**Product**
A hand-held, single-channel air-displacement pipette with one fixed volume, 500 µL.

**Who and why**
Teaching, clinical and water laboratories repeat one dose all day. They want nothing to set, a dose that can be trusted, and little strain on the thumb.

**Targets**
- Error within ±1% and variation within 0.4%, weighed to ISO 8655; service can correct the dose by at least ±5%.
- Total thumb travel 16 mm at most, with at least 100 µL of extra air to clear the last drop.
- At most 12 N to the end of the dose, then a step of at least 5 N, and at most 30 N at full travel.
- The same hand drops the tip, with at most 30 N.
- At most 120 g with a tip.
- At most 30 mm wide, for our stand's places.
- Above the tip's collar, it enters a 14 mm tube for 60 mm.
- Withstands 30 N straight up when a tip is fitted and 35 N from the thumb.

**Must fit**
- Standard 1000 µL tips. Our end is Ø6.8 mm, widening 0.07 mm per mm over 13 mm. The tip seats 9 mm deep; its bore is Ø7.4 and its collar Ø8.4 by 10 mm.

**Environment**
- Use at 4 to 40 °C, wiped with 70% ethanol.
- Whatever meets vapour or splashes comes off for 20 minutes in a 121 °C autoclave. The rest is only wiped.

**Business**
- 20,000 a year. Other volumes will follow and should share tools; volume and tip size must show at a glance.
- Factory cost at most €14, tested.
- We are an instrument maker with assembly and calibration rooms. Our own shop and regular suppliers cover machining, sheet metal, casting, plastics and rubber moulding, wire and spring work, heading, grinding, printing, die cutting and 3D printing, plus catalogue parts.

The designer's answer:

**Ten millimetres of thumb**

Everything starts from the piston's diameter. At Ø6 mm, 500 µL takes 17.7 mm of stroke, over the 16 mm limit before any blow-out. At Ø10 it takes 6.4 mm, but then a stop that is 0.05 mm out costs 3.9 µL, most of my 5 µL allowance. Ø8 has an area of 50.3 mm², so 9.95 mm sweeps 500 µL and the same slip costs 2.5 µL. Another 3 mm gives 151 µL of blow-out.

The tube target decides where the piston works. A seal housing for Ø8 comes to Ø14.6, too thick for a 14 mm tube even before anything slides over it. So the seal sits 113 mm above the cone's end and a slim shank carries the air down. The price is a large air cushion. With about 2.7 mL of air above a 48 mm column of liquid, the column's 0.5% of an atmosphere costs roughly 13 µL. The upper stop must therefore be adjustable.

**A seal that stands still**

An O-ring riding on the piston would need a parallel cylinder, and a long moulded bore has draft. Mine opens from Ø8.3 to Ø8.6, and that 0.15 mm a side is nearly all of the ring's squeeze. I let the piston slide through a stationary ring instead, so the long exact surface is the piston's, not a bore's. The gland is Ø10.65, which leaves 1.325 mm for a 1.5 mm cord: 12% squeeze. The return spring presses a PVDF bush onto the ring and stops it floating.

The piston is stainless 316, cold headed, ground and polished. Turning it from Ø11.8 bar would make chips of over half the metal, which works against the cost aim. One Ø8 steel plunger from nose to button would add about 26 g and bring the pipette to 124 g. So the steel piston stops at 54 mm, a Ø4 headed rod of stainless 304 takes over, and a hollow acetal stem carries the button. The piston only leans on the rod, held there by the spring, so it comes away with the lower end for the autoclave.

**Two stops the thumb can tell apart**

The return spring has a rate of 0.16 N/mm and is compressed 31 mm at rest: 5.0 N. Less 0.3 N of plunger weight, plus an estimated 1.3 N of seal drag, the thumb feels 6.0 N, rising to 7.6 N at the end of the dose.

A second spring that merely starts there would need 5.2 mm to add 5 N at 0.96 N/mm, and I have only 3. So it is preloaded by 10.5 mm behind an acetal ring held against a shoulder. When the rod's collar lands on the ring, the force steps up by 10.1 N. After 3 mm the ring lands on a retainer, at 21 N.

The shoulder, the retainer's thread and the calibration nut's thread all belong to one frame of PBT-GF30, so the handle's tolerances stay out of the dose. The nut moves 0.75 mm a turn, or 38 µL. An EPDM O-ring, squeezed between nut and frame, holds its setting.

**Getting the tip off**

Ejecting with a third stage of the plunger would save pieces. It would also put the tip's estimated 17 N on top of 21 N, and 38 N is too much. A separate pusher gets its own spring. Beside the plunger, the frame's 8.7 mm radius, a 7.4 mm spring, a 1.75 mm wall and the far half of the barrel make 30.1 mm before any clearance, over the stand's 30. Behind the plunger it costs no width.

The ASA pusher drives a PP sleeve over the cone. The sleeve meets the tip's collar after 1.5 mm, where the ejector spring gives 4.7 N, so the thumb needs about 21.7 N. The taper lets go 0.43 mm later, and the stroke ends at 7 mm on the frame's ear.

**Carrying the load through a one-piece handle**

Two screwed halves would put a seam through the grip and add screws. I mould one ASA handle on a long core and slide the works in from below. Its hook rests on the index finger and takes the thumb's reaction.

The thrust of fitting a tip runs from the cone's flange into the frame's ear and on to a step in the handle. The ledge is 0.4 mm wide round the barrel, about 16 mm², so 30 N gives 1.9 MPa. The thumb pushes the other way, onto two latches. They overlap the handle by 0.57 mm over 6.1 mm each, about 7 mm² together, and 35 N gives 5 MPa. With the cone screwed in, its pilot stands 0.2 mm behind the latch arms, so they cannot let go.

ASA would soften in the autoclave. The lower end is therefore PVDF, PP, FKM and stainless steel. The sleeve pulls off, and the rest unscrews as a unit by a hexagon on the cone.

**What each process asks**

At 20,000 a year, moulds pay for all the shaped plastic pieces.
- Handle: about half a degree of core draft. The TPE grip is a second shot and ends at a step.
- Frame: two unscrewing cores meet at the shoulder, so every bore steps down towards it.
- Tip cone: tip taper, cylinder, gland and thread in one moulding. The taper lies in a solid cavity, so no seam crosses the tip's seat.
- Sleeve: a thin, even wall that tapers one way.
- Stem, nut and retainer: slides form the outsides.
- Window and button: plain two-plate moulds.
- Volume plate: cut from white PP strip and printed. A new volume is marked by new print, and another tip size by a cap in another colour, with no new tool for either mark.

Springs are coiled from stainless 301. The O-rings and tips are bought.

**Putting it together**

1. Mould the grip onto the handle and stake the blue cap.
2. Drop the pusher in from above until its catches click, then slip its spring onto it from below.
3. Fit stop ring, blow-out spring and retainer into the frame from below. Add stem and rod from above, then the nut with its ring.
4. Push the frame up until it latches. Lay in the volume plate and spring the window over it.
5. Join bush, return spring and piston. Put the greased seal and this unit into the cone, and screw the cone in.
6. Push on the sleeve, leak test, weigh deliveries, set the nut, and press on the button.

**Check against the brief**

- Error and variation: to be tested. The nominal sweep is 500 µL.
- Correction: met, one turn in (−7.5%) and 1.4 turns out (+10.6%, or about +8% once the air cushion's 13 µL is made up).
- Thumb travel: met, 12.95 mm, or 14.0 with the nut fully out. Blow-out: met, 151 µL.
- Plunger forces: met by calculation at 7.6 N, a 10.1 N step and 21 N. Wire 16% stiffer would give 8.7 and 24 N.
- Ejection: to be tested. It is 21.7 N at the nominal 0.03 mm of press, but twice that press would need about 39 N. The 30 N limit allows about 0.045 mm; unless cone and tips can be held to that, the pusher needs leverage before release.
- Mass: met, 98 g with a tip.
- Width: met, 26.5 mm over the band at the foot.
- Tube: met, no more than Ø11.4 for 81 mm above the collar.
- Tip fit: met, Ø6.8 with 0.07 taper over 13 mm.
- 30 N and 35 N loads: low bearing stresses at ear and latches; the whole path is to be tested.
- Temperature range, ethanol and autoclave: to be tested. The lower end does come off.
- Volume and tip size at a glance: the blue cap marks the tip size. The volume plate is drawn blank; its print isn't in the model yet and must be added.
- Other volumes on shared tools: partly met. A smaller dose from the same tip needs a stop ring with a taller crown, and the other moulds stay; larger doses and other tip sizes are not worked out, and must be before the moulds are cut.
- Cost: not costed. Pieces, assembly and testing must be added up against the €14. The headed piston and rod, the one-piece cone, the latches in place of screws and the shared moulds serve it.

Three weak spots stay open. A dry seal may drag 4 N against the 4.7 N left at the top, so it must be regreased after the autoclave, and a stronger return spring worked out. A tip rammed on with more than about 40 N could overload the pusher, whose weakest section must be found and thickened. If someone holds the handle and pushes the cone's end sideways, I estimate that the cone yields from 29 N. The buyer must say what side load to expect; to carry more, the cone's thin wall just below the hexagon must be thickened first, then the shank and sleeve, for which the 14 mm tube leaves room.

design.py (build123d, millimetres) builds the pieces and their assembly, and ends with product, the parts list, where each made piece names the folder of its shop programs. Its other words: bodies: what moves as one, the first standing still; joins: how the copies of a body hold; joints: a tree, each at 0 in the pose drawn; holds_by: the pair that keeps a setting, or hand, or load; loose: taken away before the rest moves; stops: copies that meet at the end of a range; followers: pushed along until they touch; springs: their two ends; order: each copy with the way it comes from, and how far; show: about six seconds of the product at work; stands: false if it is held, hung or bolted down; pushed: stays until it is moved on; yearly: how many are made in a year; spec: the ratings, loads, sizes and flows of such a product.

FILE: design.py
"""Fixed-volume air-displacement pipette, 500 microlitres."""
from functools import cache
from math import cos, pi, radians, sin, sqrt, tan

from build123d import *

LENGTH = 250
DRAFT = 0.52  # degrees, on long cores
SLOPE = tan(radians(DRAFT))
PLAY = 0.15  # a side, where moulded pieces slide
FIT = 0.1  # a side, where they only locate
TIGHT = 0.1  # on the diameter, where they are pressed together
ROOT = 0.4  # radius in moulded inside corners

# Volume and travels
VOLUME, PISTON_D, BLOW_OUT, EJECT = 500, 8, 3, 7
STROKE = round(VOLUME / (pi * PISTON_D**2 / 4), 2)
FULL = STROKE + BLOW_OUT

# Heights of the pieces above the cone's end
SLEEVE_Z, HANDLE_Z, PAD_Z, BUTTON_Z = 10.5, 108, 219, 242
PISTON_Z, GLAND_Z, FRAME_Z, SPRING_Z, RETAINER_Z, RING_Z, NUT_Z = 104, 113, 117, 131, 160, 183, 205

# Handle, with heights from its foot: a barrel round the plunger and a lower back round the ejector
BARREL_R, BACK_X, BACK_R, BACK_H, FOOT_EDGE = 12.25, 10.5, 9.5, 97.5, 1.2
WALL, ROOF, NECK_BORE = 1.75, 2.5, 19.1
NECK_X, NECK_R = -4, 15
HOOK_X, HOOK_Z, HOOK_R, TOP_SLANT, TOP_CLEAR = -22.5, 104, 15.6, 8, 125
HOOK_TIP, HOOK_END, HOOK_W, HOOK_CORNER, HOOK_EDGE = -38, 106.5, 10, 6, 0.7
THROAT = (BARREL_R - 0.05, 107.2), (22, 117), (35.6, HOOK_END)  # root, crest and end of the finger's hollow
MOUTH_D = 19.4
LIP_D, LIP_H, LIP_GAP, STEP_R = 14.8, 1.5, 0.3, (11, 7.85)
CUFF_R, CUFF_BEVEL, CUFF_LINE = 13.25, 0.9, ((-15, 5.3), (0, 12), (21, 33))
PANEL_R, PANEL_BEVEL, PANEL_LINE = 10.3, 0.6, ((1, 96), (21, 67))
WINDOW_Z, WINDOW_W, WINDOW_L, WINDOW_R, DISH_L, DISH_DEPTH = 40.8, 6.8, 22.8, 0.5, 28.5, 1.3
LATCH_Z, LATCH_W, LATCH_H = 18.5, 6.8, 2.4

# Grip and colour cap, with the handle's origin
GRIP_Z, GRIP_L, GRIP_EDGE, GRIP_ROUND, GRIP_BULGE, GRIP_HALF = 72, 60, -5, 14, 4.1, 11.8
RIB_PITCH, RIB_R, RIB_H, RIB_ENDS = 12.4, 1.5, 0.45, (-11.6, -9.6, -9.6, -11.6)
CAP_X, CAP_L, CAP_W, CAP_Z, CAP_R, CAP_CROWN = -24, 20.5, 9.6, 108, 13.6, 8
BED_R, CAP_SINK, PEG_D, PEG_HEAD, PEG_XS, PEG_Z = 11.3, 0.7, 2.3, 3.5, (-25, -20), 117.1

# Window and volume plate
PANE_Y, PANE_T, PLATE_W, PLATE_L = -10.8, 1, 6.6, 20.4
PLATE_T, TAB_W, TAB_T, TAB_OUT = 0.5, 2.4, 0.9, 0.5

# Frame
FRAME_L, FRAME_R, BOSS_R, BAND_R = 102, 8.7, 9.7, 9.3
LATCH_R, LATCH_ARM, LATCH_PLAY, ARM_SLIT = 10.9, (6.1, 12), 0.05, 1.1  # the pair: the arm's width and length
EAR_R, EAR_T, SHOULDER_T, SOCKET_D, SOCKET_H = (10.8, 7.65), 2.5, 2, 16, 6
LOW_BORE, MID_BORE, TOP_BORE = 14.2, 12.5, 12.8  # at their narrow ends
CONE_THREAD, RETAINER_THREAD, NUT_THREAD = (16, 1, 7.5), (14, 1, 6), (14, 0.75, 8.75)  # diameter, pitch, length

# Plunger
BUTTON_R, BUTTON_FACETS, BUTTON_EDGE, STEM_D = 9.7, 10, 0.7, 10
BUTTON_SEAT, BUTTON_HOLLOW, CRUSH_RIBS, CRUSH_W = 6.2, (6.4, 7.7), 10, 1.5
COLLAR_D, COLLAR_H, STEM_BOSS, STEM_BORE = 12.4, 3, 8, 5.6
ROD_D, ROD_LOW, ROD_TOP, ROD_COLLAR_D, ROD_COLLAR_H = 4, 42.5, 7, 7, 2
PISTON_L, NOSE_D, NOSE_L, FLANGE_D, FLANGE_H, FLANGE_EDGE = 54, 4.5, 7, 11.8, 2, 0.2
SEAT_D, SEAT_H, FUNNEL_D, SPIGOT_H, SPIGOT_LEAD = 4.2, 4, 7.8, 1.2, 0.3
RING_D, RING_T, CROWN_D, GUIDE_D, GUIDE_H, KEY_AF = 12.2, 1.5, 8.2, 8.8, 6, 9.2
NUT_L, NUT_NOTCH, NUT_HEAD, GROOVE_D, GROOVE_Z, GROOVE_W = 17, (2.5, 1.5), 4.5, 13.5, 11, 2

# Tip cone and seal
CONE_D, CONE_TAPER, CONE_L = 6.8, 0.07, 13
SHANK_D, AIR_D, AIR_WAIST, CYLINDER_D, CHAMBER_D, HEX_AF = (7.6, 8.7), 3.6, 9, 8.3, 14.6, 11
CONE_FLANGE_D, CONE_FLANGE, PILOT_D, CONE_TOP = 18, 1.5, 14.4, 130
GLAND_D, GLAND_H, GLAND_GUIDE, GLAND_LEAD = 10.65, 1.4, 1.5, 1.5  # the ring is squeezed 12% and fills 84%
BUSH_D, BUSH_PLAY, BUSH_LAND, BUSH_ANGLE, BUSH_SPIGOT = 12.2, 0.05, 0.3, 30, 5
SEAL, FRICTION_RING = (7.8, 1.5), (13, 1.5)  # O-rings, bore and cord

# Disposable tip, the standard "tip 1000"
TIP_L, TIP_BORE, TIP_COLLAR_D, TIP_COLLAR_H, TIP_SEAT = 76, 7.4, 8.4, 10, 9
TIP_WALL, TIP_KNEE, TIP_END_D, TIP_ORIFICE = 0.5, 50, 1.4, 0.8  # seat and knee lie so far below the collar's top

# Ejector
SLEEVE_BORE = 7.9  # under the 8.4 collar of a "tip 1000"
SLEEVE_LINE = (4.8, 0, 0.3), (5.1, 17.5), (5.7, 80), (8.4, 97.5)
SHAFT_X, SHAFT_W, SHAFT_R = (11.2, 16.8), 8.4, 2
PAD_X, PAD_W, PAD_T, PAD_CORNER, PAD_EDGE = (7.5, 25.5), (21.4, 12), (4.2, 1.7), 4, 0.7  # pairs: at its root and tip
BLADE_X, BLADE_D, BLADE_T, TONGUE_W, TONGUE_T = 13.8, 5.8, 4.2, 5.4, 2.8
PRONG_W, BARB_W, BARB_ANGLE, BARB_NOSE, SLIT = 4, 5.1, 55, 3, (7.5, 1.6)  # the sleeve pulls off the ramps at about 20 N
SPINE_W, CATCH_W, CATCH_ARM, CATCH_SIZE = 3, 10, (1.2, 11), (3.5, 3.5)  # the arm's thickness and length, the catch's depth and height
LUG_R, LUG_T, GUSSET_Y, GUSSET_H, SLEEVE_WALL, SLEEVE_GAP, SHAFT_WALL = (9.5, 7.3), 2, 4, 5, 0.95, 0.5, 1.6

# Places that follow
CONE_Z = TIP_L - TIP_SEAT  # the cone's end above the floor, which the tip reaches
TIP_GAP = SLEEVE_Z - TIP_SEAT
TIP_PRESS = CONE_D + CONE_TAPER * TIP_SEAT - TIP_BORE  # on the diameter
TIP_WEDGE = round(TIP_PRESS / CONE_TAPER, 2)  # the travel over which the taper grips
SLEEVE_TOP = FRAME_Z - CONE_FLANGE - SLEEVE_GAP
BUSH_Z = GLAND_Z + GLAND_H
FLANGE_Z = PISTON_Z + PISTON_L - FLANGE_H
ROD_Z = PISTON_Z + PISTON_L - SEAT_H
STEM_Z = ROD_Z + ROD_LOW + ROD_COLLAR_H
CROWN_H = ROD_Z + ROD_LOW - STROKE - RING_Z
RETAINER_TOP = RETAINER_Z + RETAINER_THREAD[2]
LIP_Z = FRAME_Z + FRAME_L + LIP_GAP - HANDLE_Z
NUT_RISE = HANDLE_Z + LIP_Z - NUT_Z - NUT_THREAD[2] - NUT_HEAD
NUT_TURNS = round(-360 * NUT_RISE / NUT_THREAD[1]), 360  # degrees; out draws more
PLATE_Y = PANE_Y + PANE_T + PLATE_T

# Springs: wire, outer diameter, active coils, free length, fitted length
RETURN_SPRING = 0.7, 11.8, 9.5, 56, FLANGE_Z - SPRING_Z
BLOW_OUT_SPRING = 0.9, 11.5, 5, 26, RING_Z - RING_T - RETAINER_TOP
EJECTOR_SPRING = 0.6, 7.4, 8, 39, 30
EJECTOR_TOP = FRAME_Z + EAR_T + EJECTOR_SPRING[4]
SPIGOT_D = RETURN_SPRING[1] - 2 * RETURN_SPRING[0] + 0.06  # the end coils grip piston and bush, so the three stay together

UP = (Align.CENTER, Align.CENTER, Align.MIN)


def at(x, y, z):
    """A place in the assembly, by its height above the cone's end."""
    return x, y, CONE_Z + z


def section(*points):
    """A closed outline of (x or radius, z) in the middle plane; a third number rounds that corner."""
    face = Face(Wire.make_polygon([(x, 0, z) for x, z, *_ in points]))
    for x, z, radius in (point for point in points if len(point) == 3):
        face = face.fillet_2d(radius, face.vertices().sort_by_distance((x, 0, z))[:1])
    return face


def egg(r, x, end_r, z=0):
    """A plan section: a circle on the axis, a smaller one at x, and their tangents."""
    s = (r - end_r) / x
    a, b = (r * s, r * sqrt(1 - s * s)), (x + end_r * s, end_r * sqrt(1 - s * s))
    way = 1 if x > 0 else -1
    with BuildSketch(Plane.XY.offset(z)) as plan:
        with BuildLine():
            ThreePointArc(a, (-way * r, 0), (a[0], -a[1]))
            Line((a[0], -a[1]), (b[0], -b[1]))
            ThreePointArc((b[0], -b[1]), (x + way * end_r, 0), b)
            Line(b, a)
        make_face()
    return plan.sketch.face()


def rim(faces):
    """The edges round a patch of faces."""
    return [edge for edge in faces.edges() if sum(edge in face.edges() for face in faces) == 1]


def under_top(sink=0):
    """All that lies under the handle's top: an arc over the hook that runs out in a slant."""
    r, slant = HOOK_R - sink, radians(TOP_SLANT)
    crest = Vector(HOOK_X + r * sin(slant), HOOK_Z + r * cos(slant))
    rear = crest + Vector(50, -50 * tan(slant))
    with BuildPart() as under:
        with BuildSketch(Plane.XZ):
            with BuildLine():
                RadiusArc((HOOK_X - r, HOOK_Z), crest, r)
                Polyline(crest, rear, (rear.X, BACK_H), (HOOK_X - r, BACK_H), (HOOK_X - r, HOOK_Z))
            make_face()
        extrude(amount=20, both=True)
    return under.part


def cheeks(inset=0):
    """The hook's width, which tapers from the barrel to a rounded end."""
    with BuildPart() as between:
        extrude(egg(THROAT[0][0] - inset, HOOK_TIP, HOOK_W / 2 - inset, HOOK_END + inset), 30, dir=(0, 0, 1))
        with BuildSketch(Plane.YZ.offset(-30)):
            with Locations((0, HOOK_END)):
                Rectangle(20, 8)
            with Locations((0, HOOK_END + 10)):
                RectangleRounded(HOOK_W + 3.4 - 2 * inset, 20 - 2 * inset, HOOK_CORNER - inset, mode=Mode.SUBTRACT)
        extrude(amount=-15, mode=Mode.SUBTRACT)
    return between.part


def grip_patch():
    """The grip's outline, seen from the side, right across the handle."""
    low, high, front = GRIP_Z - GRIP_L / 2, GRIP_Z + GRIP_L / 2, -BARREL_R - 0.3
    with BuildPart() as patch:
        with BuildSketch(Plane.XZ):
            with BuildLine():
                Polyline((front, high), (-20, high), (-20, low), (front, low))
                TangentArc((GRIP_EDGE, low + GRIP_ROUND), (front, low), tangent=(0, -1))
                Line((GRIP_EDGE, low + GRIP_ROUND), (GRIP_EDGE, high - GRIP_ROUND))
                TangentArc((GRIP_EDGE, high - GRIP_ROUND), (front, high), tangent=(0, 1))
            make_face()
        extrude(amount=15, both=True)
        Cylinder(BED_R, high + 1, align=UP, mode=Mode.SUBTRACT)
    return patch.part


def cap_patch(play=0):
    """The colour cap's leaf outline, from the floor of its recess up."""
    with BuildPart() as patch:
        with BuildSketch(Plane.XY.offset(CAP_Z)) as leaf:
            with BuildLine():
                for side in (1, -1):
                    ThreePointArc((CAP_X - CAP_L / 2 - play, 0), (CAP_X, side * (CAP_W / 2 + play)), (CAP_X + CAP_L / 2 + play, 0))
            make_face()
            fillet(leaf.vertices(), 0.8)
        extrude(amount=15)
        add(under_top(CAP_SINK), mode=Mode.SUBTRACT)
    return patch.part


def peg(play=0, below=0):
    """A peg of the colour cap with its staked head."""
    r, head = PEG_D / 2 + play, PEG_HEAD / 2
    with BuildPart() as stud:
        revolve(section((0, -below), (head, -below), (head, 0.1), (r, 0.1 + head - r), (r, 2.5), (0, 2.5)), Axis.Z)
    return stud.part


@cache
def handle_outside():
    """The handle before it is cored."""
    with BuildPart() as hook:
        with BuildSketch(Plane.XZ):
            with BuildLine():
                TangentArc(THROAT[1], THROAT[0], tangent=(-1, 0))
                TangentArc(THROAT[1], THROAT[2], tangent=(1, 0))
                Polyline(THROAT[-1], (THROAT[-1][0], HOOK_Z), (45, HOOK_Z), (45, TOP_CLEAR), (0, TOP_CLEAR), (0, THROAT[0][1]), THROAT[0])
            make_face()
        revolve(axis=Axis.Z)
        add(cheeks(), mode=Mode.INTERSECT)
        split(bisect_by=Plane.YZ.offset(-3), keep=Keep.BOTTOM)
        fillet([e for f in hook.faces().filter_by(GeomType.TORUS) for e in f.edges() if abs(e.center().Y) > 4 and e.center().X < -3.1], HOOK_EDGE)
    with BuildPart() as head:
        with BuildSketch(Plane.XY.offset(BACK_H)):
            Circle(BARREL_R)
        extrude(amount=30)
        with Locations((NECK_X, 0, BACK_H)):  # flattened behind, where the pusher runs
            Cone(NECK_R, NECK_R - 30 * SLOPE, 30, align=UP, mode=Mode.INTERSECT)
        add(hook.part)
        add(under_top(), mode=Mode.INTERSECT)
        fillet(rim(head.faces().filter_by(lambda f: f.normal_at().Z > 0.2)), HOOK_EDGE)
    with BuildPart() as cuff:  # the raised band round the foot, which sweeps up and fades into the side
        extrude(egg(CUFF_R, BACK_X, BACK_R - 0.2), 35, dir=(0, 0, 1))
        with BuildSketch(Plane.XZ):
            with BuildLine():
                ThreePointArc(*CUFF_LINE)
                Polyline(CUFF_LINE[2], (CUFF_LINE[2][0], 40), (CUFF_LINE[0][0], 40), CUFF_LINE[0])
            make_face()
        extrude(amount=15, both=True, mode=Mode.SUBTRACT)
        chamfer(cuff.faces().sort_by(Axis.Z)[-1].edges(), CUFF_BEVEL)
        fillet(cuff.edges().group_by(Axis.Z)[0], FOOT_EDGE + 0.3)
    with BuildPart() as panel:  # the raised panel behind the thumb
        extrude(egg(BARREL_R - 0.1, BACK_X + BACK_R - PANEL_R - 0.1, PANEL_R, BACK_H), 35, dir=(0, 0, -1))
        extrude(section(*PANEL_LINE, (PANEL_LINE[1][0], 60), (-15, 60), (-15, PANEL_LINE[0][1])), 15, both=True, mode=Mode.SUBTRACT)
        chamfer(rim(panel.faces().filter_by(lambda f: f.normal_at().Z < -0.2)), PANEL_BEVEL)
    with BuildPart() as outside:
        extrude(egg(BARREL_R, BACK_X, BACK_R), BACK_H, dir=(0, 0, 1))
        fillet(outside.edges().group_by(Axis.Z)[0], FOOT_EDGE)
        add([head.part, cuff.part, panel.part])
        add(grip_patch(), mode=Mode.SUBTRACT)
    return outside.part


@cache
def handle_room():
    """The long core from the foot to the lip"""
    neck = LIP_Z - BACK_H + ROOF
    with BuildPart() as room:
        extrude(egg(BARREL_R - WALL, BACK_X, BACK_R - WALL), BACK_H - ROOF, dir=(0, 0, 1), taper=DRAFT)
        with Locations((0, 0, BACK_H - ROOF)):
            Cone(NECK_BORE / 2, NECK_BORE / 2 - neck * SLOPE, neck, align=UP)
        extrude(egg(STEP_R[0], BACK_X, STEP_R[1]), FRAME_Z + EAR_T - HANDLE_Z, dir=(0, 0, 1), taper=DRAFT)  # its step takes the thrust of fitting a tip
    return room.part


def shaft_plan(play=0):
    """The section of the pusher's shaft."""
    (near, far), half = SHAFT_X, SHAFT_W / 2 + play
    with BuildSketch() as plan:
        Polygon((near - play, -half), (far + play, 0.1 - half), (far + play, half - 0.1), (near - play, half), align=None)
        fillet(plan.vertices().group_by(Axis.X)[-1], SHAFT_R + play)
    return plan.sketch.face()


@cache
def make_handle():
    dish_r = DISH_L**2 / 8 / DISH_DEPTH + DISH_DEPTH / 2
    with BuildPart() as handle:
        add(handle_outside())
        add([handle_room(), cap_patch(FIT)], mode=Mode.SUBTRACT)
        revolve(section(
            (0, LIP_Z), (LIP_D / 2, LIP_Z), (LIP_D / 2, LIP_Z + LIP_H), (MOUTH_D / 2, LIP_Z + LIP_H, ROOT),
            (MOUTH_D / 2 + 0.2, TOP_CLEAR), (0, TOP_CLEAR)), Axis.Z, mode=Mode.SUBTRACT)
        extrude(Pos(Z=BACK_H) * shaft_plan(PLAY), ROOF, dir=(0, 0, -1), mode=Mode.SUBTRACT)
        with Locations(*[(x, 0, PEG_Z) for x in PEG_XS]):
            add(peg(FIT, below=2), mode=Mode.SUBTRACT)
        with Locations((0, DISH_DEPTH - BARREL_R - dish_r, WINDOW_Z)):
            Cylinder(dish_r, 13, rotation=(0, 90, 0), mode=Mode.SUBTRACT)
        with BuildSketch(Plane.XZ.offset(8)):
            with Locations((0, WINDOW_Z)):
                RectangleRounded(WINDOW_W, WINDOW_L, WINDOW_R)
        extrude(amount=6, mode=Mode.SUBTRACT)
        with BuildSketch(Plane.XZ):  # latch slots
            with Locations((0, LATCH_Z + LATCH_H / 2)):
                RectangleRounded(LATCH_W, LATCH_H, 0.3)
        extrude(amount=15, both=True, mode=Mode.SUBTRACT)
    return handle.part


def grip_reach(z):
    """How far the grip stands in front of the axis."""
    return BARREL_R + 0.25 + GRIP_BULGE * (1 - ((z - GRIP_Z) / (GRIP_L / 2)) ** 2)


@cache
def make_grip():
    with BuildPart() as grip:
        for step in (-0.51, -0.25, 0, 0.25, 0.51):
            with BuildSketch(Plane.XY.offset(GRIP_Z + step * GRIP_L)):
                Ellipse(grip_reach(GRIP_Z + step * GRIP_L), GRIP_HALF)
        loft()
        for k, x in enumerate(RIB_ENDS):
            z = GRIP_Z + (k - 1.5) * RIB_PITCH
            reach, half = grip_reach(z) + RIB_H - RIB_R, GRIP_HALF + RIB_H - RIB_R
            y = half * sqrt(1 - (x / reach) ** 2)
            with BuildLine() as path:
                ThreePointArc((x, -y, z), (-reach, 0, z), (x, y, z))
            with BuildSketch(Plane(path.line @ 0, x_dir=(0, 0, 1), z_dir=path.line % 0)):
                Circle(RIB_R)
            sweep()
            with Locations((x, -y, z), (x, y, z)):
                Sphere(RIB_R)
        add(grip_patch(), mode=Mode.INTERSECT)
    return grip.part


def cap_crown():
    with BuildPart() as cap:
        with BuildSketch(Plane.YZ.offset(HOOK_X)):
            with BuildLine():
                crown = CenterArc((0, CAP_Z + CAP_R - CAP_CROWN), CAP_CROWN, 0, 180)
                Line(crown @ 0, crown @ 1)
            make_face()
        revolve(axis=Axis((HOOK_X, 0, CAP_Z), (0, 1, 0)))
        add(cap_patch(), mode=Mode.INTERSECT)
    return cap.part


def make_colour_cap():
    with BuildPart() as cap:
        add(cap_crown())
        with Locations(*[(x, 0, PEG_Z) for x in PEG_XS]):
            add(peg())
    return cap.part


def make_window():
    """It bows to spring its two end tabs behind the handle's wall."""
    end, inner, back = WINDOW_L / 2 - FIT, PLATE_L / 2 + FIT, -PANE_T - TAB_T
    with BuildPart() as window:
        with BuildSketch():
            RectangleRounded(WINDOW_W - 2 * FIT, 2 * end, WINDOW_R)
        extrude(amount=-PANE_T)
        with BuildSketch(Plane.YZ):  # tabs, each up against the drafted wall
            for way in (1, -1):
                bore = BARREL_R - WALL - (WINDOW_Z + way * (end + TAB_OUT)) * SLOPE
                catch = PANE_Y + sqrt(bore**2 - (TAB_W / 2) ** 2)
                tab = (inner, catch), (inner, back), (end - 0.1, back), (end + TAB_OUT, -PANE_T - 0.4), (end + TAB_OUT, catch)
                Polygon(*[(way * y, z) for y, z in tab][::way], align=None)
        extrude(amount=TAB_W / 2, both=True)
    return window.part


def make_volume_plate():
    with BuildPart() as plate:
        with BuildSketch():
            RectangleRounded(PLATE_W, PLATE_L, WINDOW_R)
        extrude(amount=PLATE_T)
    return plate.part


def frame_room():
    """The frame's bore, with its three threads and the stop ring's shoulder."""
    retainer, seat, shoulder, socket = RETAINER_Z - FRAME_Z, RETAINER_TOP - FRAME_Z, RING_Z - FRAME_Z, FRAME_L - SOCKET_H
    cone, nut = CONE_THREAD[2] + 1, socket - NUT_THREAD[2] - 1
    eye, floor = CROWN_D / 2 + ROOT + 0.05, shoulder + SHOULDER_T
    with BuildPart() as room:
        revolve(section(
            (0, 0), (CONE_THREAD[0] / 2, 0), (CONE_THREAD[0] / 2, cone), (LOW_BORE / 2 + (retainer - cone) * SLOPE, cone), (LOW_BORE / 2, retainer),
            (RETAINER_THREAD[0] / 2, retainer), (RETAINER_THREAD[0] / 2, seat), (MID_BORE / 2 + (shoulder - seat) * SLOPE, seat), (MID_BORE / 2, shoulder),
            (eye, shoulder), (eye, floor), (TOP_BORE / 2, floor, ROOT), (TOP_BORE / 2 + (nut - floor) * SLOPE, nut),
            (NUT_THREAD[0] / 2, nut), (NUT_THREAD[0] / 2, socket), (SOCKET_D / 2, socket), (SOCKET_D / 2 + 0.06, FRAME_L - 0.6),
            (SOCKET_D / 2 + 0.3, FRAME_L), (0, FRAME_L)), Axis.Z)
    return room.part


@cache
def make_frame():
    """Its latches stand on spring arms, which can be pressed in once the tip cone is out. But for a latch"""
    (wide, long), latch, socket = LATCH_ARM, HANDLE_Z + LATCH_Z + LATCH_PLAY - FRAME_Z, FRAME_L - SOCKET_H
    with BuildPart() as latches:
        revolve(section((FRAME_R, latch), (LATCH_R, latch), (LATCH_R, latch + 0.7), (BOSS_R, latch + LATCH_H - 0.1), (FRAME_R, latch + LATCH_H - 0.1)), Axis.Z)
        Box(wide, 30, 30, mode=Mode.INTERSECT)
    with BuildPart() as frame:
        extrude(egg(EAR_R[0], BACK_X, EAR_R[1]), EAR_T, dir=(0, 0, 1))  # bears on the handle's step, keys the frame and seats the ejector spring
        revolve(section(
            (0, 0), (BOSS_R, 0), (BOSS_R, latch), (FRAME_R, latch + 2), (FRAME_R, socket - 3), (BAND_R, socket - 1), (BAND_R, FRAME_L), (0, FRAME_L)), Axis.Z)
        with Locations((0, PLATE_Y + 1, HANDLE_Z + WINDOW_Z - FRAME_Z)):
            Box(3.5, 2, PLATE_L - 3)  # backs the volume plate
        with BuildSketch(Plane.XZ) as slit:  # round each arm, above the thread
            with Locations((0, latch + (long - ARM_SLIT) / 2)):
                Rectangle(wide + 2 * ARM_SLIT, long + ARM_SLIT)
            with Locations((0, latch + long)):
                Rectangle(wide, 2 * long, mode=Mode.SUBTRACT)
            fillet(slit.vertices().filter_by(lambda v: abs(v.Y - latch) > 0.1), ROOT)
        extrude(amount=15, both=True, mode=Mode.SUBTRACT)
        add(latches.part)
        add(frame_room(), mode=Mode.SUBTRACT)
        with BuildSketch(), Locations((BLADE_X, 0)):
            RectangleRounded(TONGUE_T + 2 * PLAY, TONGUE_W + 2 * PLAY, ROOT)
        extrude(amount=EAR_T, mode=Mode.SUBTRACT)
    return frame.part


def make_button():
    (boss, skirt), bore = BUTTON_HOLLOW, STEM_D / 2 + FIT
    with BuildPart() as button:
        with BuildSketch():
            RegularPolygon(BUTTON_R, BUTTON_FACETS, rotation=90)
        extrude(amount=LENGTH - BUTTON_Z, taper=1)
        fillet(button.edges().group_by(Axis.Z)[-1], BUTTON_EDGE)
        revolve(section((boss, 0), (skirt, 0), (skirt - 0.15, BUTTON_SEAT, ROOT), (boss + 0.15, BUTTON_SEAT, ROOT)), Axis.Z, mode=Mode.SUBTRACT)
        Cone(bore + BUTTON_SEAT * SLOPE, bore, BUTTON_SEAT, align=UP, mode=Mode.SUBTRACT)
        with BuildSketch(Plane.XY.offset(0.8)):  # ribs that grip the stem
            with PolarLocations(bore, CRUSH_RIBS):
                Rectangle(0.6, CRUSH_W)
            Circle((STEM_D - TIGHT) / 2, mode=Mode.SUBTRACT)
        extrude(amount=BUTTON_SEAT - 0.8)
    return button.part


def make_stem():
    top, stop, r, socket = BUTTON_Z + BUTTON_SEAT - STEM_Z, NUT_Z - STEM_Z, STEM_D / 2, ROD_TOP + 0.5
    with BuildPart() as stem:
        revolve(section(
            (0, 0), (STEM_BOSS / 2, 0), (STEM_BOSS / 2, stop - COLLAR_H, ROOT), (COLLAR_D / 2, stop - COLLAR_H / 2), (COLLAR_D / 2, stop),
            (r, stop), (r, top - 0.4), (r - 0.4, top), (STEM_BORE / 2 + top * SLOPE, top), (STEM_BORE / 2, socket + 2, 1), (0, socket + 2)), Axis.Z)
        Cylinder((ROD_D - TIGHT) / 2, socket, align=UP, mode=Mode.SUBTRACT)
    return stem.part


def rod_profile():
    r, collar, over = ROD_D / 2, ROD_COLLAR_D / 2, ROD_LOW + ROD_COLLAR_H
    return [(0, 0), (r - 0.4, 0), (r, 0.4), (r, ROD_LOW), (collar, ROD_LOW), (collar, over), (r, over), (r, over + ROD_TOP - 0.6), (r - 0.3, over + ROD_TOP), (0, over + ROD_TOP)]


def make_rod():
    """The end that goes into the stem is knurled."""
    with BuildPart() as rod:
        revolve(section(*rod_profile()), Axis.Z)
    return rod.part


def make_calibration_nut():
    r, length, head, groove = NUT_THREAD[0] / 2, NUT_THREAD[2], SOCKET_D / 2 - PLAY, GROOVE_D / 2
    low, high = GROOVE_Z - GROOVE_W / 2, GROOVE_Z + GROOVE_W / 2
    with BuildPart() as nut:
        revolve(section(
            (0, 0), (r - 0.4, 0), (r, 0.4), (r, length), (head, length), (head, low), (groove, low, ROOT), (groove, high, ROOT), (head, high),
            (head, length + NUT_HEAD), (groove, length + NUT_HEAD, ROOT), (groove, NUT_L), (0, NUT_L)), Axis.Z)
        waist, bore = NUT_L / 2, STEM_D / 2 + PLAY
        revolve(section((0, 0), (bore + waist * SLOPE, 0), (bore, waist), (bore + waist * SLOPE, NUT_L), (0, NUT_L)), Axis.Z, mode=Mode.SUBTRACT)
        with Locations((0, 0, NUT_L)):  # notches for the service key
            for turn in (0, 90):
                Box(20, NUT_NOTCH[0], 2 * NUT_NOTCH[1], rotation=(0, 0, turn), mode=Mode.SUBTRACT)
    return nut.part


def make_stop_ring():
    foot, bore = RETAINER_TOP + GUIDE_H + BLOW_OUT - RING_Z, ROD_D / 2 + PLAY
    with BuildPart() as ring:
        revolve(section(
            (bore + 0.11, foot), (GUIDE_D / 2 - 0.1, foot), (GUIDE_D / 2, -RING_T, ROOT), (RING_D / 2, -RING_T), (RING_D / 2, 0),
            (CROWN_D / 2, 0, ROOT), (CROWN_D / 2 - 0.06, CROWN_H), (bore, CROWN_H)), Axis.Z)
    return ring.part


def make_retainer():
    r, height, bore = RETAINER_THREAD[0] / 2, RETAINER_THREAD[2], ROD_D / 2 + PLAY
    with BuildPart() as retainer:
        revolve(section(
            (bore + 0.11, 0), (r, 0), (r, height - 0.3), (r - 0.3, height), (GUIDE_D / 2, height, ROOT),
            (GUIDE_D / 2 - 0.1, height + GUIDE_H), (bore, height + GUIDE_H)), Axis.Z)
        with BuildSketch():
            RegularPolygon(KEY_AF / 2, 6, major_radius=False)  # takes a 9 mm hexagon key
        extrude(amount=height - 2, taper=1, mode=Mode.SUBTRACT)
    return retainer.part


def piston_profile(stock=0):
    """The outside; with stock a side, that of the headed blank."""
    r, spigot, flange, under = PISTON_D / 2 + stock, SPIGOT_D / 2, FLANGE_D / 2, PISTON_L - FLANGE_H
    nose, foot = NOSE_L * (2 * r - NOSE_D) / (PISTON_D - NOSE_D), under - SPIGOT_H
    return [
        (0, 0), (NOSE_D / 2, 0), (r, nose), (r, foot), (spigot - SPIGOT_LEAD, foot), (spigot, foot + SPIGOT_LEAD), (spigot, under),
        (flange - FLANGE_EDGE, under), (flange, under + FLANGE_EDGE), (flange, PISTON_L - FLANGE_EDGE), (flange - FLANGE_EDGE, PISTON_L), (0, PISTON_L)]


def make_piston():
    """Its nose is in the bush even with the spring free."""
    with BuildPart() as piston:
        revolve(section(*piston_profile()), Axis.Z)
        with Locations((0, 0, PISTON_L)):
            CounterSinkHole(SEAT_D / 2, FUNNEL_D / 2, SEAT_H, 90)
    return piston.part


def make_seal_bush():
    """Its nose slides in the gland and centres the piston there. The return spring presses the nose's hollow cone on the O-ring,
    which holds the ring still and takes up its wear."""
    bore, nose, spigot, seat = PISTON_D / 2 + BUSH_PLAY, GLAND_D / 2 - BUSH_PLAY, SPIGOT_D / 2, SPRING_Z - BUSH_Z
    neck, top, hollow = GLAND_GUIDE + 0.5, seat + BUSH_SPIGOT, (nose - BUSH_LAND - bore) * tan(radians(BUSH_ANGLE))
    body = neck + GLAND_LEAD
    with BuildPart() as bush:
        revolve(section(
            (nose - BUSH_LAND, 0), (nose, 0), (nose, neck), (BUSH_D / 2 - (seat - body) * SLOPE, body), (BUSH_D / 2, seat),
            (spigot, seat), (spigot, seat + SPIGOT_H), (spigot - 0.2, top), (bore + (top - neck) * SLOPE, top), (bore, neck), (bore, hollow)), Axis.Z)
    return bush.part


@cache
def make_tip_cone():
    """Its origin is the end face. The pilot starts the thread straight, and locks the frame's latches. Above the sleeve's end"""
    floor, under, end, guide = PISTON_Z + NOSE_L - FULL - 1, FRAME_Z - CONE_FLANGE, FRAME_Z + CONE_THREAD[2], BUSH_Z + GLAND_GUIDE
    thread, pilot, waist, mouth = CONE_THREAD[0] / 2, PILOT_D / 2, HEX_AF / 2 - 0.15, BUSH_D / 2 + FIT
    with BuildPart() as cone:
        revolve(section(
            (0, 0), (CONE_D / 2 - 0.3, 0), (CONE_D / 2 + 0.01, 0.3), ((CONE_D + CONE_TAPER * CONE_L) / 2, CONE_L), (SHANK_D[0] / 2, CONE_L + 1),
            (SHANK_D[1] / 2, floor - NOSE_L), (waist, floor), (waist, GLAND_Z - 4), (CHAMBER_D / 2, GLAND_Z), (CHAMBER_D / 2, under),
            (CONE_FLANGE_D / 2, under), (CONE_FLANGE_D / 2, FRAME_Z), (thread, FRAME_Z), (thread, end - 0.8), (pilot, end),
            (pilot, CONE_TOP - 0.3), (pilot - 0.2, CONE_TOP), (0, CONE_TOP)), Axis.Z)
        with BuildSketch(Plane.XY.offset(HANDLE_Z)):
            RegularPolygon(HEX_AF / 2, 6, major_radius=False)
        extrude(amount=5, both=True)
        revolve(section(
            (0, 0), (AIR_D / 2 + AIR_WAIST * SLOPE, 0), (AIR_D / 2, AIR_WAIST), (AIR_D / 2 + (floor - NOSE_L - AIR_WAIST) * SLOPE, floor - NOSE_L),
            (CYLINDER_D / 2, floor), (CYLINDER_D / 2 + 0.15, GLAND_Z), (GLAND_D / 2, GLAND_Z), (GLAND_D / 2, guide),
            (mouth - (CONE_TOP - guide - GLAND_LEAD) * SLOPE, guide + GLAND_LEAD), (mouth, CONE_TOP), (0, CONE_TOP)), Axis.Z, mode=Mode.SUBTRACT)
    return cone.part


def make_tip():
    """Its origin is the collar's top face. The bore has the cone's taper, and is drawn unstretched."""
    collar = TIP_COLLAR_D / 2
    mouth, shoulder, knee = ((TIP_BORE - CONE_TAPER * depth) / 2 for depth in (0, TIP_COLLAR_H, TIP_KNEE))
    with BuildPart() as tip:
        revolve(section(
            (mouth, 0), (collar, 0), (collar, -TIP_COLLAR_H), (shoulder + TIP_WALL, -TIP_COLLAR_H), (knee + TIP_WALL, -TIP_KNEE),
            (TIP_END_D / 2, -TIP_L), (TIP_ORIFICE / 2, -TIP_L), (knee, -TIP_KNEE)), Axis.Z)
    return tip.part


def make_sleeve():
    top, bore, (*_, knee, mouth) = SLEEVE_TOP - SLEEVE_Z, SLEEVE_BORE / 2, SLEEVE_LINE
    with BuildPart() as sleeve:
        revolve(section((0, 0), *SLEEVE_LINE, (mouth[0] + 0.15, top), (0, top)), Axis.Z)
        extrude(egg(LUG_R[0], BACK_X, LUG_R[1], top), LUG_T, dir=(0, 0, -1))  # the lug that the pusher latches in
        for y in (GUSSET_Y, -GUSSET_Y):
            for drop, reach, thick in ((0, BLADE_X, 1.1), (GUSSET_H, 7, 0.8)):
                with BuildSketch(Plane.XY.offset(top - LUG_T - drop)), Locations((0, y)):
                    Rectangle(reach, thick, align=(Align.MIN, Align.CENTER))
            loft()
        revolve(section(
            (0, 0), (bore, 0), (bore + knee[1] * SLOPE, knee[1] + 0.5), (mouth[0] - SLEEVE_WALL, mouth[1]),
            (mouth[0] + 0.15 - SLEEVE_WALL, top), (0, top)), Axis.Z, mode=Mode.SUBTRACT)
        with Locations((BLADE_X, 0, top)):
            Box(TONGUE_T + 2 * PLAY, PRONG_W + 2 * FIT, 2 * LUG_T, mode=Mode.SUBTRACT)
    return sleeve.part


@cache
def make_pusher():
    """Its origin lies on the pipette's axis, level with the sleeve's top. Two catches under the handle's roof are its upper stop."""
    pad, roof, (root, tip) = PAD_Z - SLEEVE_TOP, HANDLE_Z + BACK_H - ROOF - SLEEVE_TOP, PAD_X
    spring, stop = EJECTOR_TOP - SLEEVE_TOP, FRAME_Z + EAR_T + EJECT - SLEEVE_TOP
    (near, far), arm, long = SHAFT_X, SHAFT_W / 2 - CATCH_ARM[0], CATCH_ARM[1]
    crest, nose = -LUG_T - (BARB_W - PRONG_W) / 2 / tan(radians(BARB_ANGLE)), -LUG_T - BARB_NOSE
    with BuildPart() as blade:
        with BuildSketch(Plane.YZ):  # two prongs, ramped both ways, under shoulders that drive the sleeve
            Polygon(
                (0, nose), (PRONG_W / 2 - 0.3, nose), (BARB_W / 2, crest - 0.3), (BARB_W / 2, crest), (PRONG_W / 2, -LUG_T),
                (PRONG_W / 2, 0), (TONGUE_W / 2, 0), (TONGUE_W / 2, stop), (0, stop), align=None)
            mirror(about=Plane.YZ)
            SlotOverall(2 * SLIT[0], SLIT[1], rotation=90, mode=Mode.SUBTRACT)
        extrude(amount=TONGUE_T / 2, both=True)
        with BuildSketch(Plane.XY.offset(stop)):  # guides the spring; its foot lands on the frame's ear
            Circle(BLADE_D / 2)
            Rectangle(BLADE_T, 10, mode=Mode.INTERSECT)
        extrude(amount=spring - stop)
    with BuildPart() as pusher:
        with BuildSketch(Plane.XY.offset(pad)) as plan:
            Polygon((root, -PAD_W[0] / 2), (tip, -PAD_W[1] / 2), (tip, PAD_W[1] / 2), (root, PAD_W[0] / 2), align=None)
            fillet(plan.vertices().group_by(Axis.X)[-1], PAD_CORNER)
        extrude(amount=PAD_T[0] + 1)
        extrude(section((root, pad), (tip + 1, pad + 0.5), (tip + 1, pad + 0.4 + PAD_T[1]), (root, pad + PAD_T[0])), 15, both=True, mode=Mode.INTERSECT)
        fillet(pusher.edges().filter_by(lambda e: e.center().X > root + 1 and abs(e.tangent_at().Z) < 0.5), PAD_EDGE)
        with Locations((NECK_X, 0, pad)):
            Cylinder(NECK_R + PLAY, 12, mode=Mode.SUBTRACT)
        extrude(Pos(Z=spring) * shaft_plan(), pad + 1 - spring, dir=(0, 0, 1))
        with BuildSketch(Plane.YZ.offset(near - 1)):  # cored out from the barrel's side
            for low, high in ((spring + 2, roof - long - 2), (roof + ARM_SLIT + SHAFT_WALL, pad + 1.4)):
                with Locations((0, (low + high) / 2)):
                    RectangleRounded(SHAFT_W - 2 * SHAFT_WALL, high - low, 1)
        extrude(amount=far - near + 1 - SHAFT_WALL, taper=2, mode=Mode.SUBTRACT)
        with BuildSketch(Plane.YZ.offset(near)):  # the catches
            Polygon((arm, roof - CATCH_SIZE[1]), (SHAFT_W / 2 - FIT, roof - CATCH_SIZE[1]), (CATCH_W / 2, roof - 0.8), (CATCH_W / 2, roof), (arm, roof), align=None)
            mirror(about=Plane.YZ)
        extrude(amount=CATCH_SIZE[0])
        with BuildSketch(Plane.YZ.offset(near)) as slit:  # frees their arms from the spine
            Polygon(
                (SPINE_W / 2, roof - long), (arm, roof - long), (arm, roof), (CATCH_W, roof), (CATCH_W, roof + ARM_SLIT), (SPINE_W / 2, roof + ARM_SLIT), align=None)
            fillet(slit.vertices().filter_by(lambda v: abs(v.Y - roof) > 0.1), ROOT)
            mirror(about=Plane.YZ)
        extrude(amount=far - near, taper=-DRAFT, mode=Mode.SUBTRACT)
        add(Pos(X=BLADE_X) * blade.part)
    return pusher.part


def make_spring(wire, outer, coils, free, fitted):
    with BuildPart() as spring:
        Cylinder(outer / 2, fitted, align=UP)
        Hole(outer / 2 - wire)
    return spring.part


def make_return_spring():
    return make_spring(*RETURN_SPRING)


def make_blow_out_spring():
    return make_spring(*BLOW_OUT_SPRING)


def make_ejector_spring():
    return make_spring(*EJECTOR_SPRING)


def make_o_ring(bore, cord):
    with BuildPart() as ring:
        Torus((bore + cord) / 2, cord / 2)
    return ring.part

if __name__ == "__main__":
    assembly = Compound(children=[
        Location(at(0, 0, HANDLE_Z)) * make_handle(),  # Handle-1
        Location(at(0, 0, HANDLE_Z)) * make_grip(),  # Grip-1
        Location(at(0, 0, HANDLE_Z)) * make_colour_cap(),  # Colour cap-1
        Location(at(0, PANE_Y, HANDLE_Z + WINDOW_Z), (90, 0, 0)) * make_window(),  # Window-1
        Location(at(0, PLATE_Y, HANDLE_Z + WINDOW_Z), (90, 0, 0)) * make_volume_plate(),  # Volume plate-1
        Location(at(0, 0, FRAME_Z)) * make_frame(),  # Frame-1
        Location(at(0, 0, BUTTON_Z)) * make_button(),  # Button-1
        Location(at(0, 0, STEM_Z)) * make_stem(),  # Stem-1
        Location(at(0, 0, ROD_Z)) * make_rod(),  # Rod-1
        Location(at(0, 0, NUT_Z)) * make_calibration_nut(),  # Calibration nut-1
        Location(at(0, 0, NUT_Z + GROOVE_Z)) * make_o_ring(*FRICTION_RING),  # Friction ring-1
        Location(at(0, 0, RING_Z)) * make_stop_ring(),  # Stop ring-1
        Location(at(0, 0, RETAINER_TOP)) * make_blow_out_spring(),  # Blow-out spring-1
        Location(at(0, 0, RETAINER_Z)) * make_retainer(),  # Retainer-1
        Location(at(0, 0, PISTON_Z)) * make_piston(),  # Piston-1
        Location(at(0, 0, SPRING_Z)) * make_return_spring(),  # Return spring-1
        Location(at(0, 0, BUSH_Z)) * make_seal_bush(),  # Seal bush-1
        Location(at(0, 0, GLAND_Z + SEAL[1] / 2)) * make_o_ring(*SEAL),  # Piston seal-1
        Location(at(0, 0, 0)) * make_tip_cone(),  # Tip cone-1
        Location(at(0, 0, SLEEVE_TOP)) * make_pusher(),  # Pusher-1
        Location(at(BLADE_X, 0, FRAME_Z + EAR_T)) * make_ejector_spring(),  # Ejector spring-1
        Location(at(0, 0, SLEEVE_Z)) * make_sleeve(),  # Sleeve-1
        Location(at(0, 0, TIP_SEAT)) * make_tip(),  # Tip-1
    ])


def made(folder, material, finish, **more):
    return {"folder": folder, "material": material, "finish": finish, **more}


def thread(size, male, start, length=None):
    return {"male": male, "d": size[0], "pitch": size[1], "from": [0, 0, start], "to": [0, 0, start + (length or size[2])]}


def spring_force(spring, travel):
    wire, outer, coils, free, fitted = spring
    return SHEAR_MODULUS * wire**4 / (8 * (outer - wire) ** 3 * coils) * (free - fitted + travel)


def thumb(travel, way=1):
    """A point of the plunger's force curve, going down (1) or coming up (-1)."""
    springs = spring_force(RETURN_SPRING, travel) + (spring_force(BLOW_OUT_SPRING, travel - STROKE) if travel > STROKE else 0)
    return [round(travel, 2), round(way * (springs - PLUNGER_WEIGHT) + SEAL_DRAG, 1)]


SHEAR_MODULUS, PLUNGER_WEIGHT, SEAL_DRAG = 70000, 0.3, 1.3  # N/mm2 of 301 wire; N; N, from 8 N of contact at a friction of 0.16
GREASED_SEAL = ["Piston seal-1", "Piston-1"], "grease"
TAPER = ["Tip-1", "Tip cone-1"]
TIP_ON, TIP_OFF = 27, 17  # N, to seat the tip on the taper and to start it off
EJECTING = (0, 0), (TIP_GAP - 0.05, 0), (TIP_GAP, TIP_OFF), (TIP_GAP + TIP_WEDGE, 0), (EJECT, 0)  # the ejector's travel, and the tip's grip there in N
THREADS = {
    "Frame": [thread(CONE_THREAD, False, 0, CONE_THREAD[2] + 1), thread(RETAINER_THREAD, False, RETAINER_Z - FRAME_Z),
              thread(NUT_THREAD, False, FRAME_L - SOCKET_H - NUT_THREAD[2] - 1, NUT_THREAD[2] + 1)],
    "Tip cone": [thread(CONE_THREAD, True, FRAME_Z)],
    "Retainer": [thread(RETAINER_THREAD, True, 0)],
    "Calibration nut": [thread(NUT_THREAD, True, 0)],
}
WHITE, GREY, DOWN, ABOVE = "#f1f2f6 plastic", "#9b9b99 plastic", [0, 0, -1], [0, 0, 1]

product = {
    "name": "Fixed-volume single-channel pipette, 500 µL",
    "yearly": 20000,
    "pieces": {
        "Handle": made("handle", "ASA", WHITE),
        "Grip": made("grip", "TPE", "#929290 rubber"),
        "Colour cap": made("colour_cap", "PP", "#1560b8 plastic", set=True),
        "Window": made("window", "PC", "clear"),
        "Volume plate": made("volume_plate", "PP", "white plastic"),
        "Frame": made("frame", "PBT-GF30", "#6e6e70 plastic", threads=THREADS["Frame"]),
        "Button": made("button", "ASA", GREY),
        "Stem": made("stem", "acetal (POM)", WHITE),
        "Rod": made("rod", "stainless steel 304", "stainless steel"),
        "Calibration nut": made("calibration_nut", "PVDF", WHITE, threads=THREADS["Calibration nut"]),
        "Friction ring": {"bought": "ORING 13x1.5", "material": "rubber EPDM"},
        "Stop ring": made("stop_ring", "acetal (POM)", WHITE),
        "Blow-out spring": made("blow_out_spring", "stainless spring steel 301", "stainless steel"),
        "Retainer": made("retainer", "acetal (POM)", WHITE, threads=THREADS["Retainer"]),
        "Piston": made("piston", "stainless steel 316", "stainless steel"),
        "Return spring": made("return_spring", "stainless spring steel 301", "stainless steel"),
        "Seal bush": made("seal_bush", "PVDF", WHITE),
        "Piston seal": {"bought": "ORING 7.8x1.5", "material": "rubber FKM"},  # 60 Shore A, under a film of silicone grease
        "Tip cone": made("tip_cone", "PVDF", WHITE, threads=THREADS["Tip cone"]),
        "Pusher": made("pusher", "ASA", WHITE),
        "Ejector spring": made("ejector_spring", "stainless spring steel 301", "stainless steel"),
        "Sleeve": made("sleeve", "PP medical", WHITE),
        "Tip": {"bought": "pipette tip 1000 µL", "material": "PP medical", "finish": "clear", "grams": 0.6},  # a consumable, fitted and ejected by the user
    },
    "bodies": {
        "handle": ["Handle-1"],
        "nut": ["Calibration nut-1", "Friction ring-1"],
        "plunger": ["Button-1", "Stem-1", "Rod-1", "Piston-1"],  # only the return spring keeps the piston on the rod
        "stop ring": ["Stop ring-1"],
        "ejector": ["Pusher-1", "Sleeve-1"],
        "tip": ["Tip-1"],
    },
    "joins": [
        ["Grip-1", "Handle-1", "overmould"], ["Colour cap-1", "Handle-1", "stake"], ["Window-1", "Handle-1", "snap"],
        ["Frame-1", "Handle-1", "snap"], ["Rod-1", "Stem-1", "press"], ["Button-1", "Stem-1", "press"],
        ["Sleeve-1", "Pusher-1", "snap"], ["Pusher-1", "Handle-1", "snap"],
    ],
    "joints": [
        {"name": "calibration", "type": "screw", "on": "handle", "moves": "nut", "at": at(0, 0, NUT_Z), "axis": DOWN, "pitch": NUT_THREAD[1],
         "range": NUT_TURNS, "holds_by": ["Friction ring-1", "Frame-1"]},
        # The plunger also spins freely, and its travel grows as the nut is screwed out
        {"name": "plunger", "type": "slide", "on": "nut", "moves": "plunger", "at": at(0, 0, NUT_Z), "axis": DOWN, "range": [0, FULL]},
        {"name": "blow-out", "type": "slide", "on": "handle", "moves": "stop ring", "at": at(0, 0, RING_Z), "axis": DOWN, "range": [0, BLOW_OUT]},
        {"name": "ejector", "type": "slide", "on": "handle", "moves": "ejector", "at": at(BLADE_X, 0, FRAME_Z), "axis": DOWN, "range": [0, EJECT]},
        {"name": "tip", "type": "slide", "on": "handle", "moves": "tip", "at": at(0, 0, TIP_SEAT), "axis": DOWN, "range": [0, TIP_SEAT],
         "loose": True, "holds_by": TAPER},
    ],
    "stops": [
        {"joint": "calibration", "at": NUT_TURNS[0], "between": ["Calibration nut-1", "Handle-1"]},
        {"joint": "calibration", "at": NUT_TURNS[1], "between": ["Calibration nut-1", "Frame-1"]},
        {"joint": "plunger", "at": 0, "between": ["Stem-1", "Calibration nut-1"]},
        {"joint": "plunger", "at": FULL, "between": ["Rod-1", "Stop ring-1"]},  # the ring has then landed on the retainer
        {"joint": "blow-out", "at": 0, "between": ["Stop ring-1", "Frame-1"]},
        {"joint": "blow-out", "at": BLOW_OUT, "between": ["Stop ring-1", "Retainer-1"]},
        {"joint": "ejector", "at": 0, "between": ["Pusher-1", "Handle-1"]},
        {"joint": "ejector", "at": EJECT, "between": ["Pusher-1", "Frame-1"]},
    ],
    "followers": [
        {"joint": "blow-out", "between": ["Stop ring-1", "Rod-1"], "toward": -1},
        {"joint": "tip", "between": ["Tip-1", "Sleeve-1"], "pushed": True},
    ],
    "springs": [
        {"copy": "Return spring-1", "from": ["handle", at(0, 0, SPRING_Z)], "to": ["plunger", at(0, 0, FLANGE_Z)]},
        {"copy": "Blow-out spring-1", "from": ["handle", at(0, 0, RETAINER_TOP)], "to": ["stop ring", at(0, 0, RING_Z - RING_T)]},
        {"copy": "Ejector spring-1", "from": ["handle", at(BLADE_X, 0, FRAME_Z + EAR_T)], "to": ["ejector", at(BLADE_X, 0, EJECTOR_TOP)]},
    ],
    "order": [
        {"put": ["Handle-1"]},
        {"put": ["Grip-1"], "from": [-1, 0, 0], "travel": 40},  # moulded in place
        {"put": ["Colour cap-1"], "from": ABOVE, "travel": 15},
        {"put": ["Pusher-1"], "from": ABOVE, "travel": 120},
        {"put": ["Ejector spring-1"], "from": DOWN, "travel": 55},
        {"group": "plunger", "steps": [{"put": ["Stem-1"]}, {"put": ["Rod-1"], "from": DOWN, "travel": 12}]},
        {"group": "nut", "steps": [{"put": ["Calibration nut-1"]}, {"put": ["Friction ring-1"], "from": ABOVE, "travel": 10}]},
        {"group": "works", "steps": [
            {"put": ["Frame-1"]},
            {"put": ["Stop ring-1"], "from": DOWN, "travel": 75},
            {"put": ["Blow-out spring-1"], "from": DOWN, "travel": 70},
            {"put": ["Retainer-1"], "from": DOWN, "travel": 60},
            {"put": ["@plunger"], "from": ABOVE, "travel": 70},
            {"put": ["@nut"], "from": ABOVE, "travel": 50}]},
        {"put": ["@works"], "from": DOWN, "travel": 145},
        {"put": ["Volume plate-1"], "from": [0, -1, 0], "travel": 10},
        {"put": ["Window-1"], "from": [0, -1, 0], "travel": 10},
        {"group": "piston", "steps": [
            {"put": ["Seal bush-1"]},
            {"put": ["Return spring-1"], "from": ABOVE, "travel": 10},
            {"put": ["Piston-1"], "from": ABOVE, "travel": 55}]},
        {"group": "cylinder", "steps": [
            {"put": ["Tip cone-1"]},
            {"put": ["Piston seal-1"], "from": ABOVE, "travel": 25},
            {"put": ["@piston"], "from": ABOVE, "travel": 35}]},
        {"put": ["@cylinder"], "from": DOWN, "travel": 60},
        {"put": ["Sleeve-1"], "from": DOWN, "travel": 125},
        {"put": ["Button-1"], "from": ABOVE, "travel": 12},
        {"put": ["Tip-1"], "from": DOWN, "travel": 12},
    ],
    "show": [
        {"move": {"plunger": STROKE}, "seconds": 0.9}, {"move": {"plunger": 0}, "seconds": 1.2},
        {"move": {"plunger": STROKE}, "seconds": 1}, {"move": {"plunger": FULL}, "seconds": 0.6}, {"move": {"plunger": 0}, "seconds": 0.9},
        {"move": {"ejector": EJECT}, "seconds": 1.2}, {"move": {"ejector": 0, "tip": TIP_SEAT}, "seconds": 0.7},
    ],
    "stands": False,
    "spec": {
        "size": [None, None, CONE_Z + LENGTH], "grams": 98,  # with the tip on
        "mates": [["Tip cone-1", "tip cone 1000"]],
        # Only the tip touches the sample. "meets" and "range_c" rate the lower end, which meets vapour and splashes, and comes off
        # for the autoclave: pull the sleeve off, unscrew the cone. The handle and its works are only wiped, and are used at 4 to 40 C.
        "wetted": ["Tip-1", "Tip cone-1", "Piston-1", "Piston seal-1", "Seal bush-1", "Return spring-1", "Sleeve-1"],
        "meets": ["water", "ethanol", "autoclave"], "range_c": [4, 121],
        "flows": [{"of": "air", "bar": 0.1, "in": at(0, 0, 0.5), "out": at(0, 0, PISTON_Z - 2), "bore": 1}],
        "loads": [{"joint": "plunger", "newtons": 35}, {"joint": "ejector", "newtons": 30},
                  {"on": "Tip cone-1", "newtons": 30, "way": ABOVE, "at": at(0, 0, 0)}],
        "acts": [
            {"act": "lift", "mate": "pipette stand", "grip": "Handle-1", "at": at(0, -BARREL_R, HANDLE_Z + GRIP_Z), "by": ["its weight"],
             "curve": [[0, 1], [50, 1]], "source": "worked"},
            {"act": "tip on", "joint": "tip", "from": TIP_SEAT, "to": 0, "grip": "Tip-1", "at": at(0, -TIP_COLLAR_D / 2, TIP_SEAT - TIP_COLLAR_H / 2), "hold": "Handle-1",
             "by": [TAPER], "curve": [[TIP_SEAT, 0], [TIP_WEDGE, 0], [0, TIP_ON]], "source": "worked"},
            {"act": "plunger first stop", "joint": "plunger", "from": 0, "to": STROKE, "grip": "Button-1", "at": at(0, 0, LENGTH), "hold": "Handle-1",
             "by": ["Return spring-1", *GREASED_SEAL], "curve": [thumb(0), thumb(STROKE)], "source": "worked"},
            {"act": "release to draw", "joint": "plunger", "from": STROKE, "to": 0, "grip": "Button-1", "at": at(0, 0, LENGTH), "hold": "Handle-1",
             "by": ["Return spring-1", *GREASED_SEAL], "curve": [thumb(STROKE, -1), thumb(0, -1)], "source": "worked"},
            {"act": "plunger blow-out", "joint": "plunger", "from": STROKE - 0.5, "to": FULL, "grip": "Button-1", "at": at(0, 0, LENGTH), "hold": "Handle-1",
             "by": ["Return spring-1", "Blow-out spring-1", *GREASED_SEAL],
             "curve": [thumb(STROKE - 0.5), thumb(STROKE), thumb(STROKE + 0.1), thumb(FULL)], "source": "worked"},
            {"act": "tip eject", "joint": "ejector", "from": 0, "to": EJECT, "grip": "Pusher-1", "at": at(17, 0, PAD_Z + 3.2), "hold": "Handle-1",
             "by": ["Ejector spring-1", TAPER],
             "curve": [[travel, round(spring_force(EJECTOR_SPRING, travel) + grip, 1)] for travel, grip in EJECTING], "source": "worked"},
        ],
    },
}
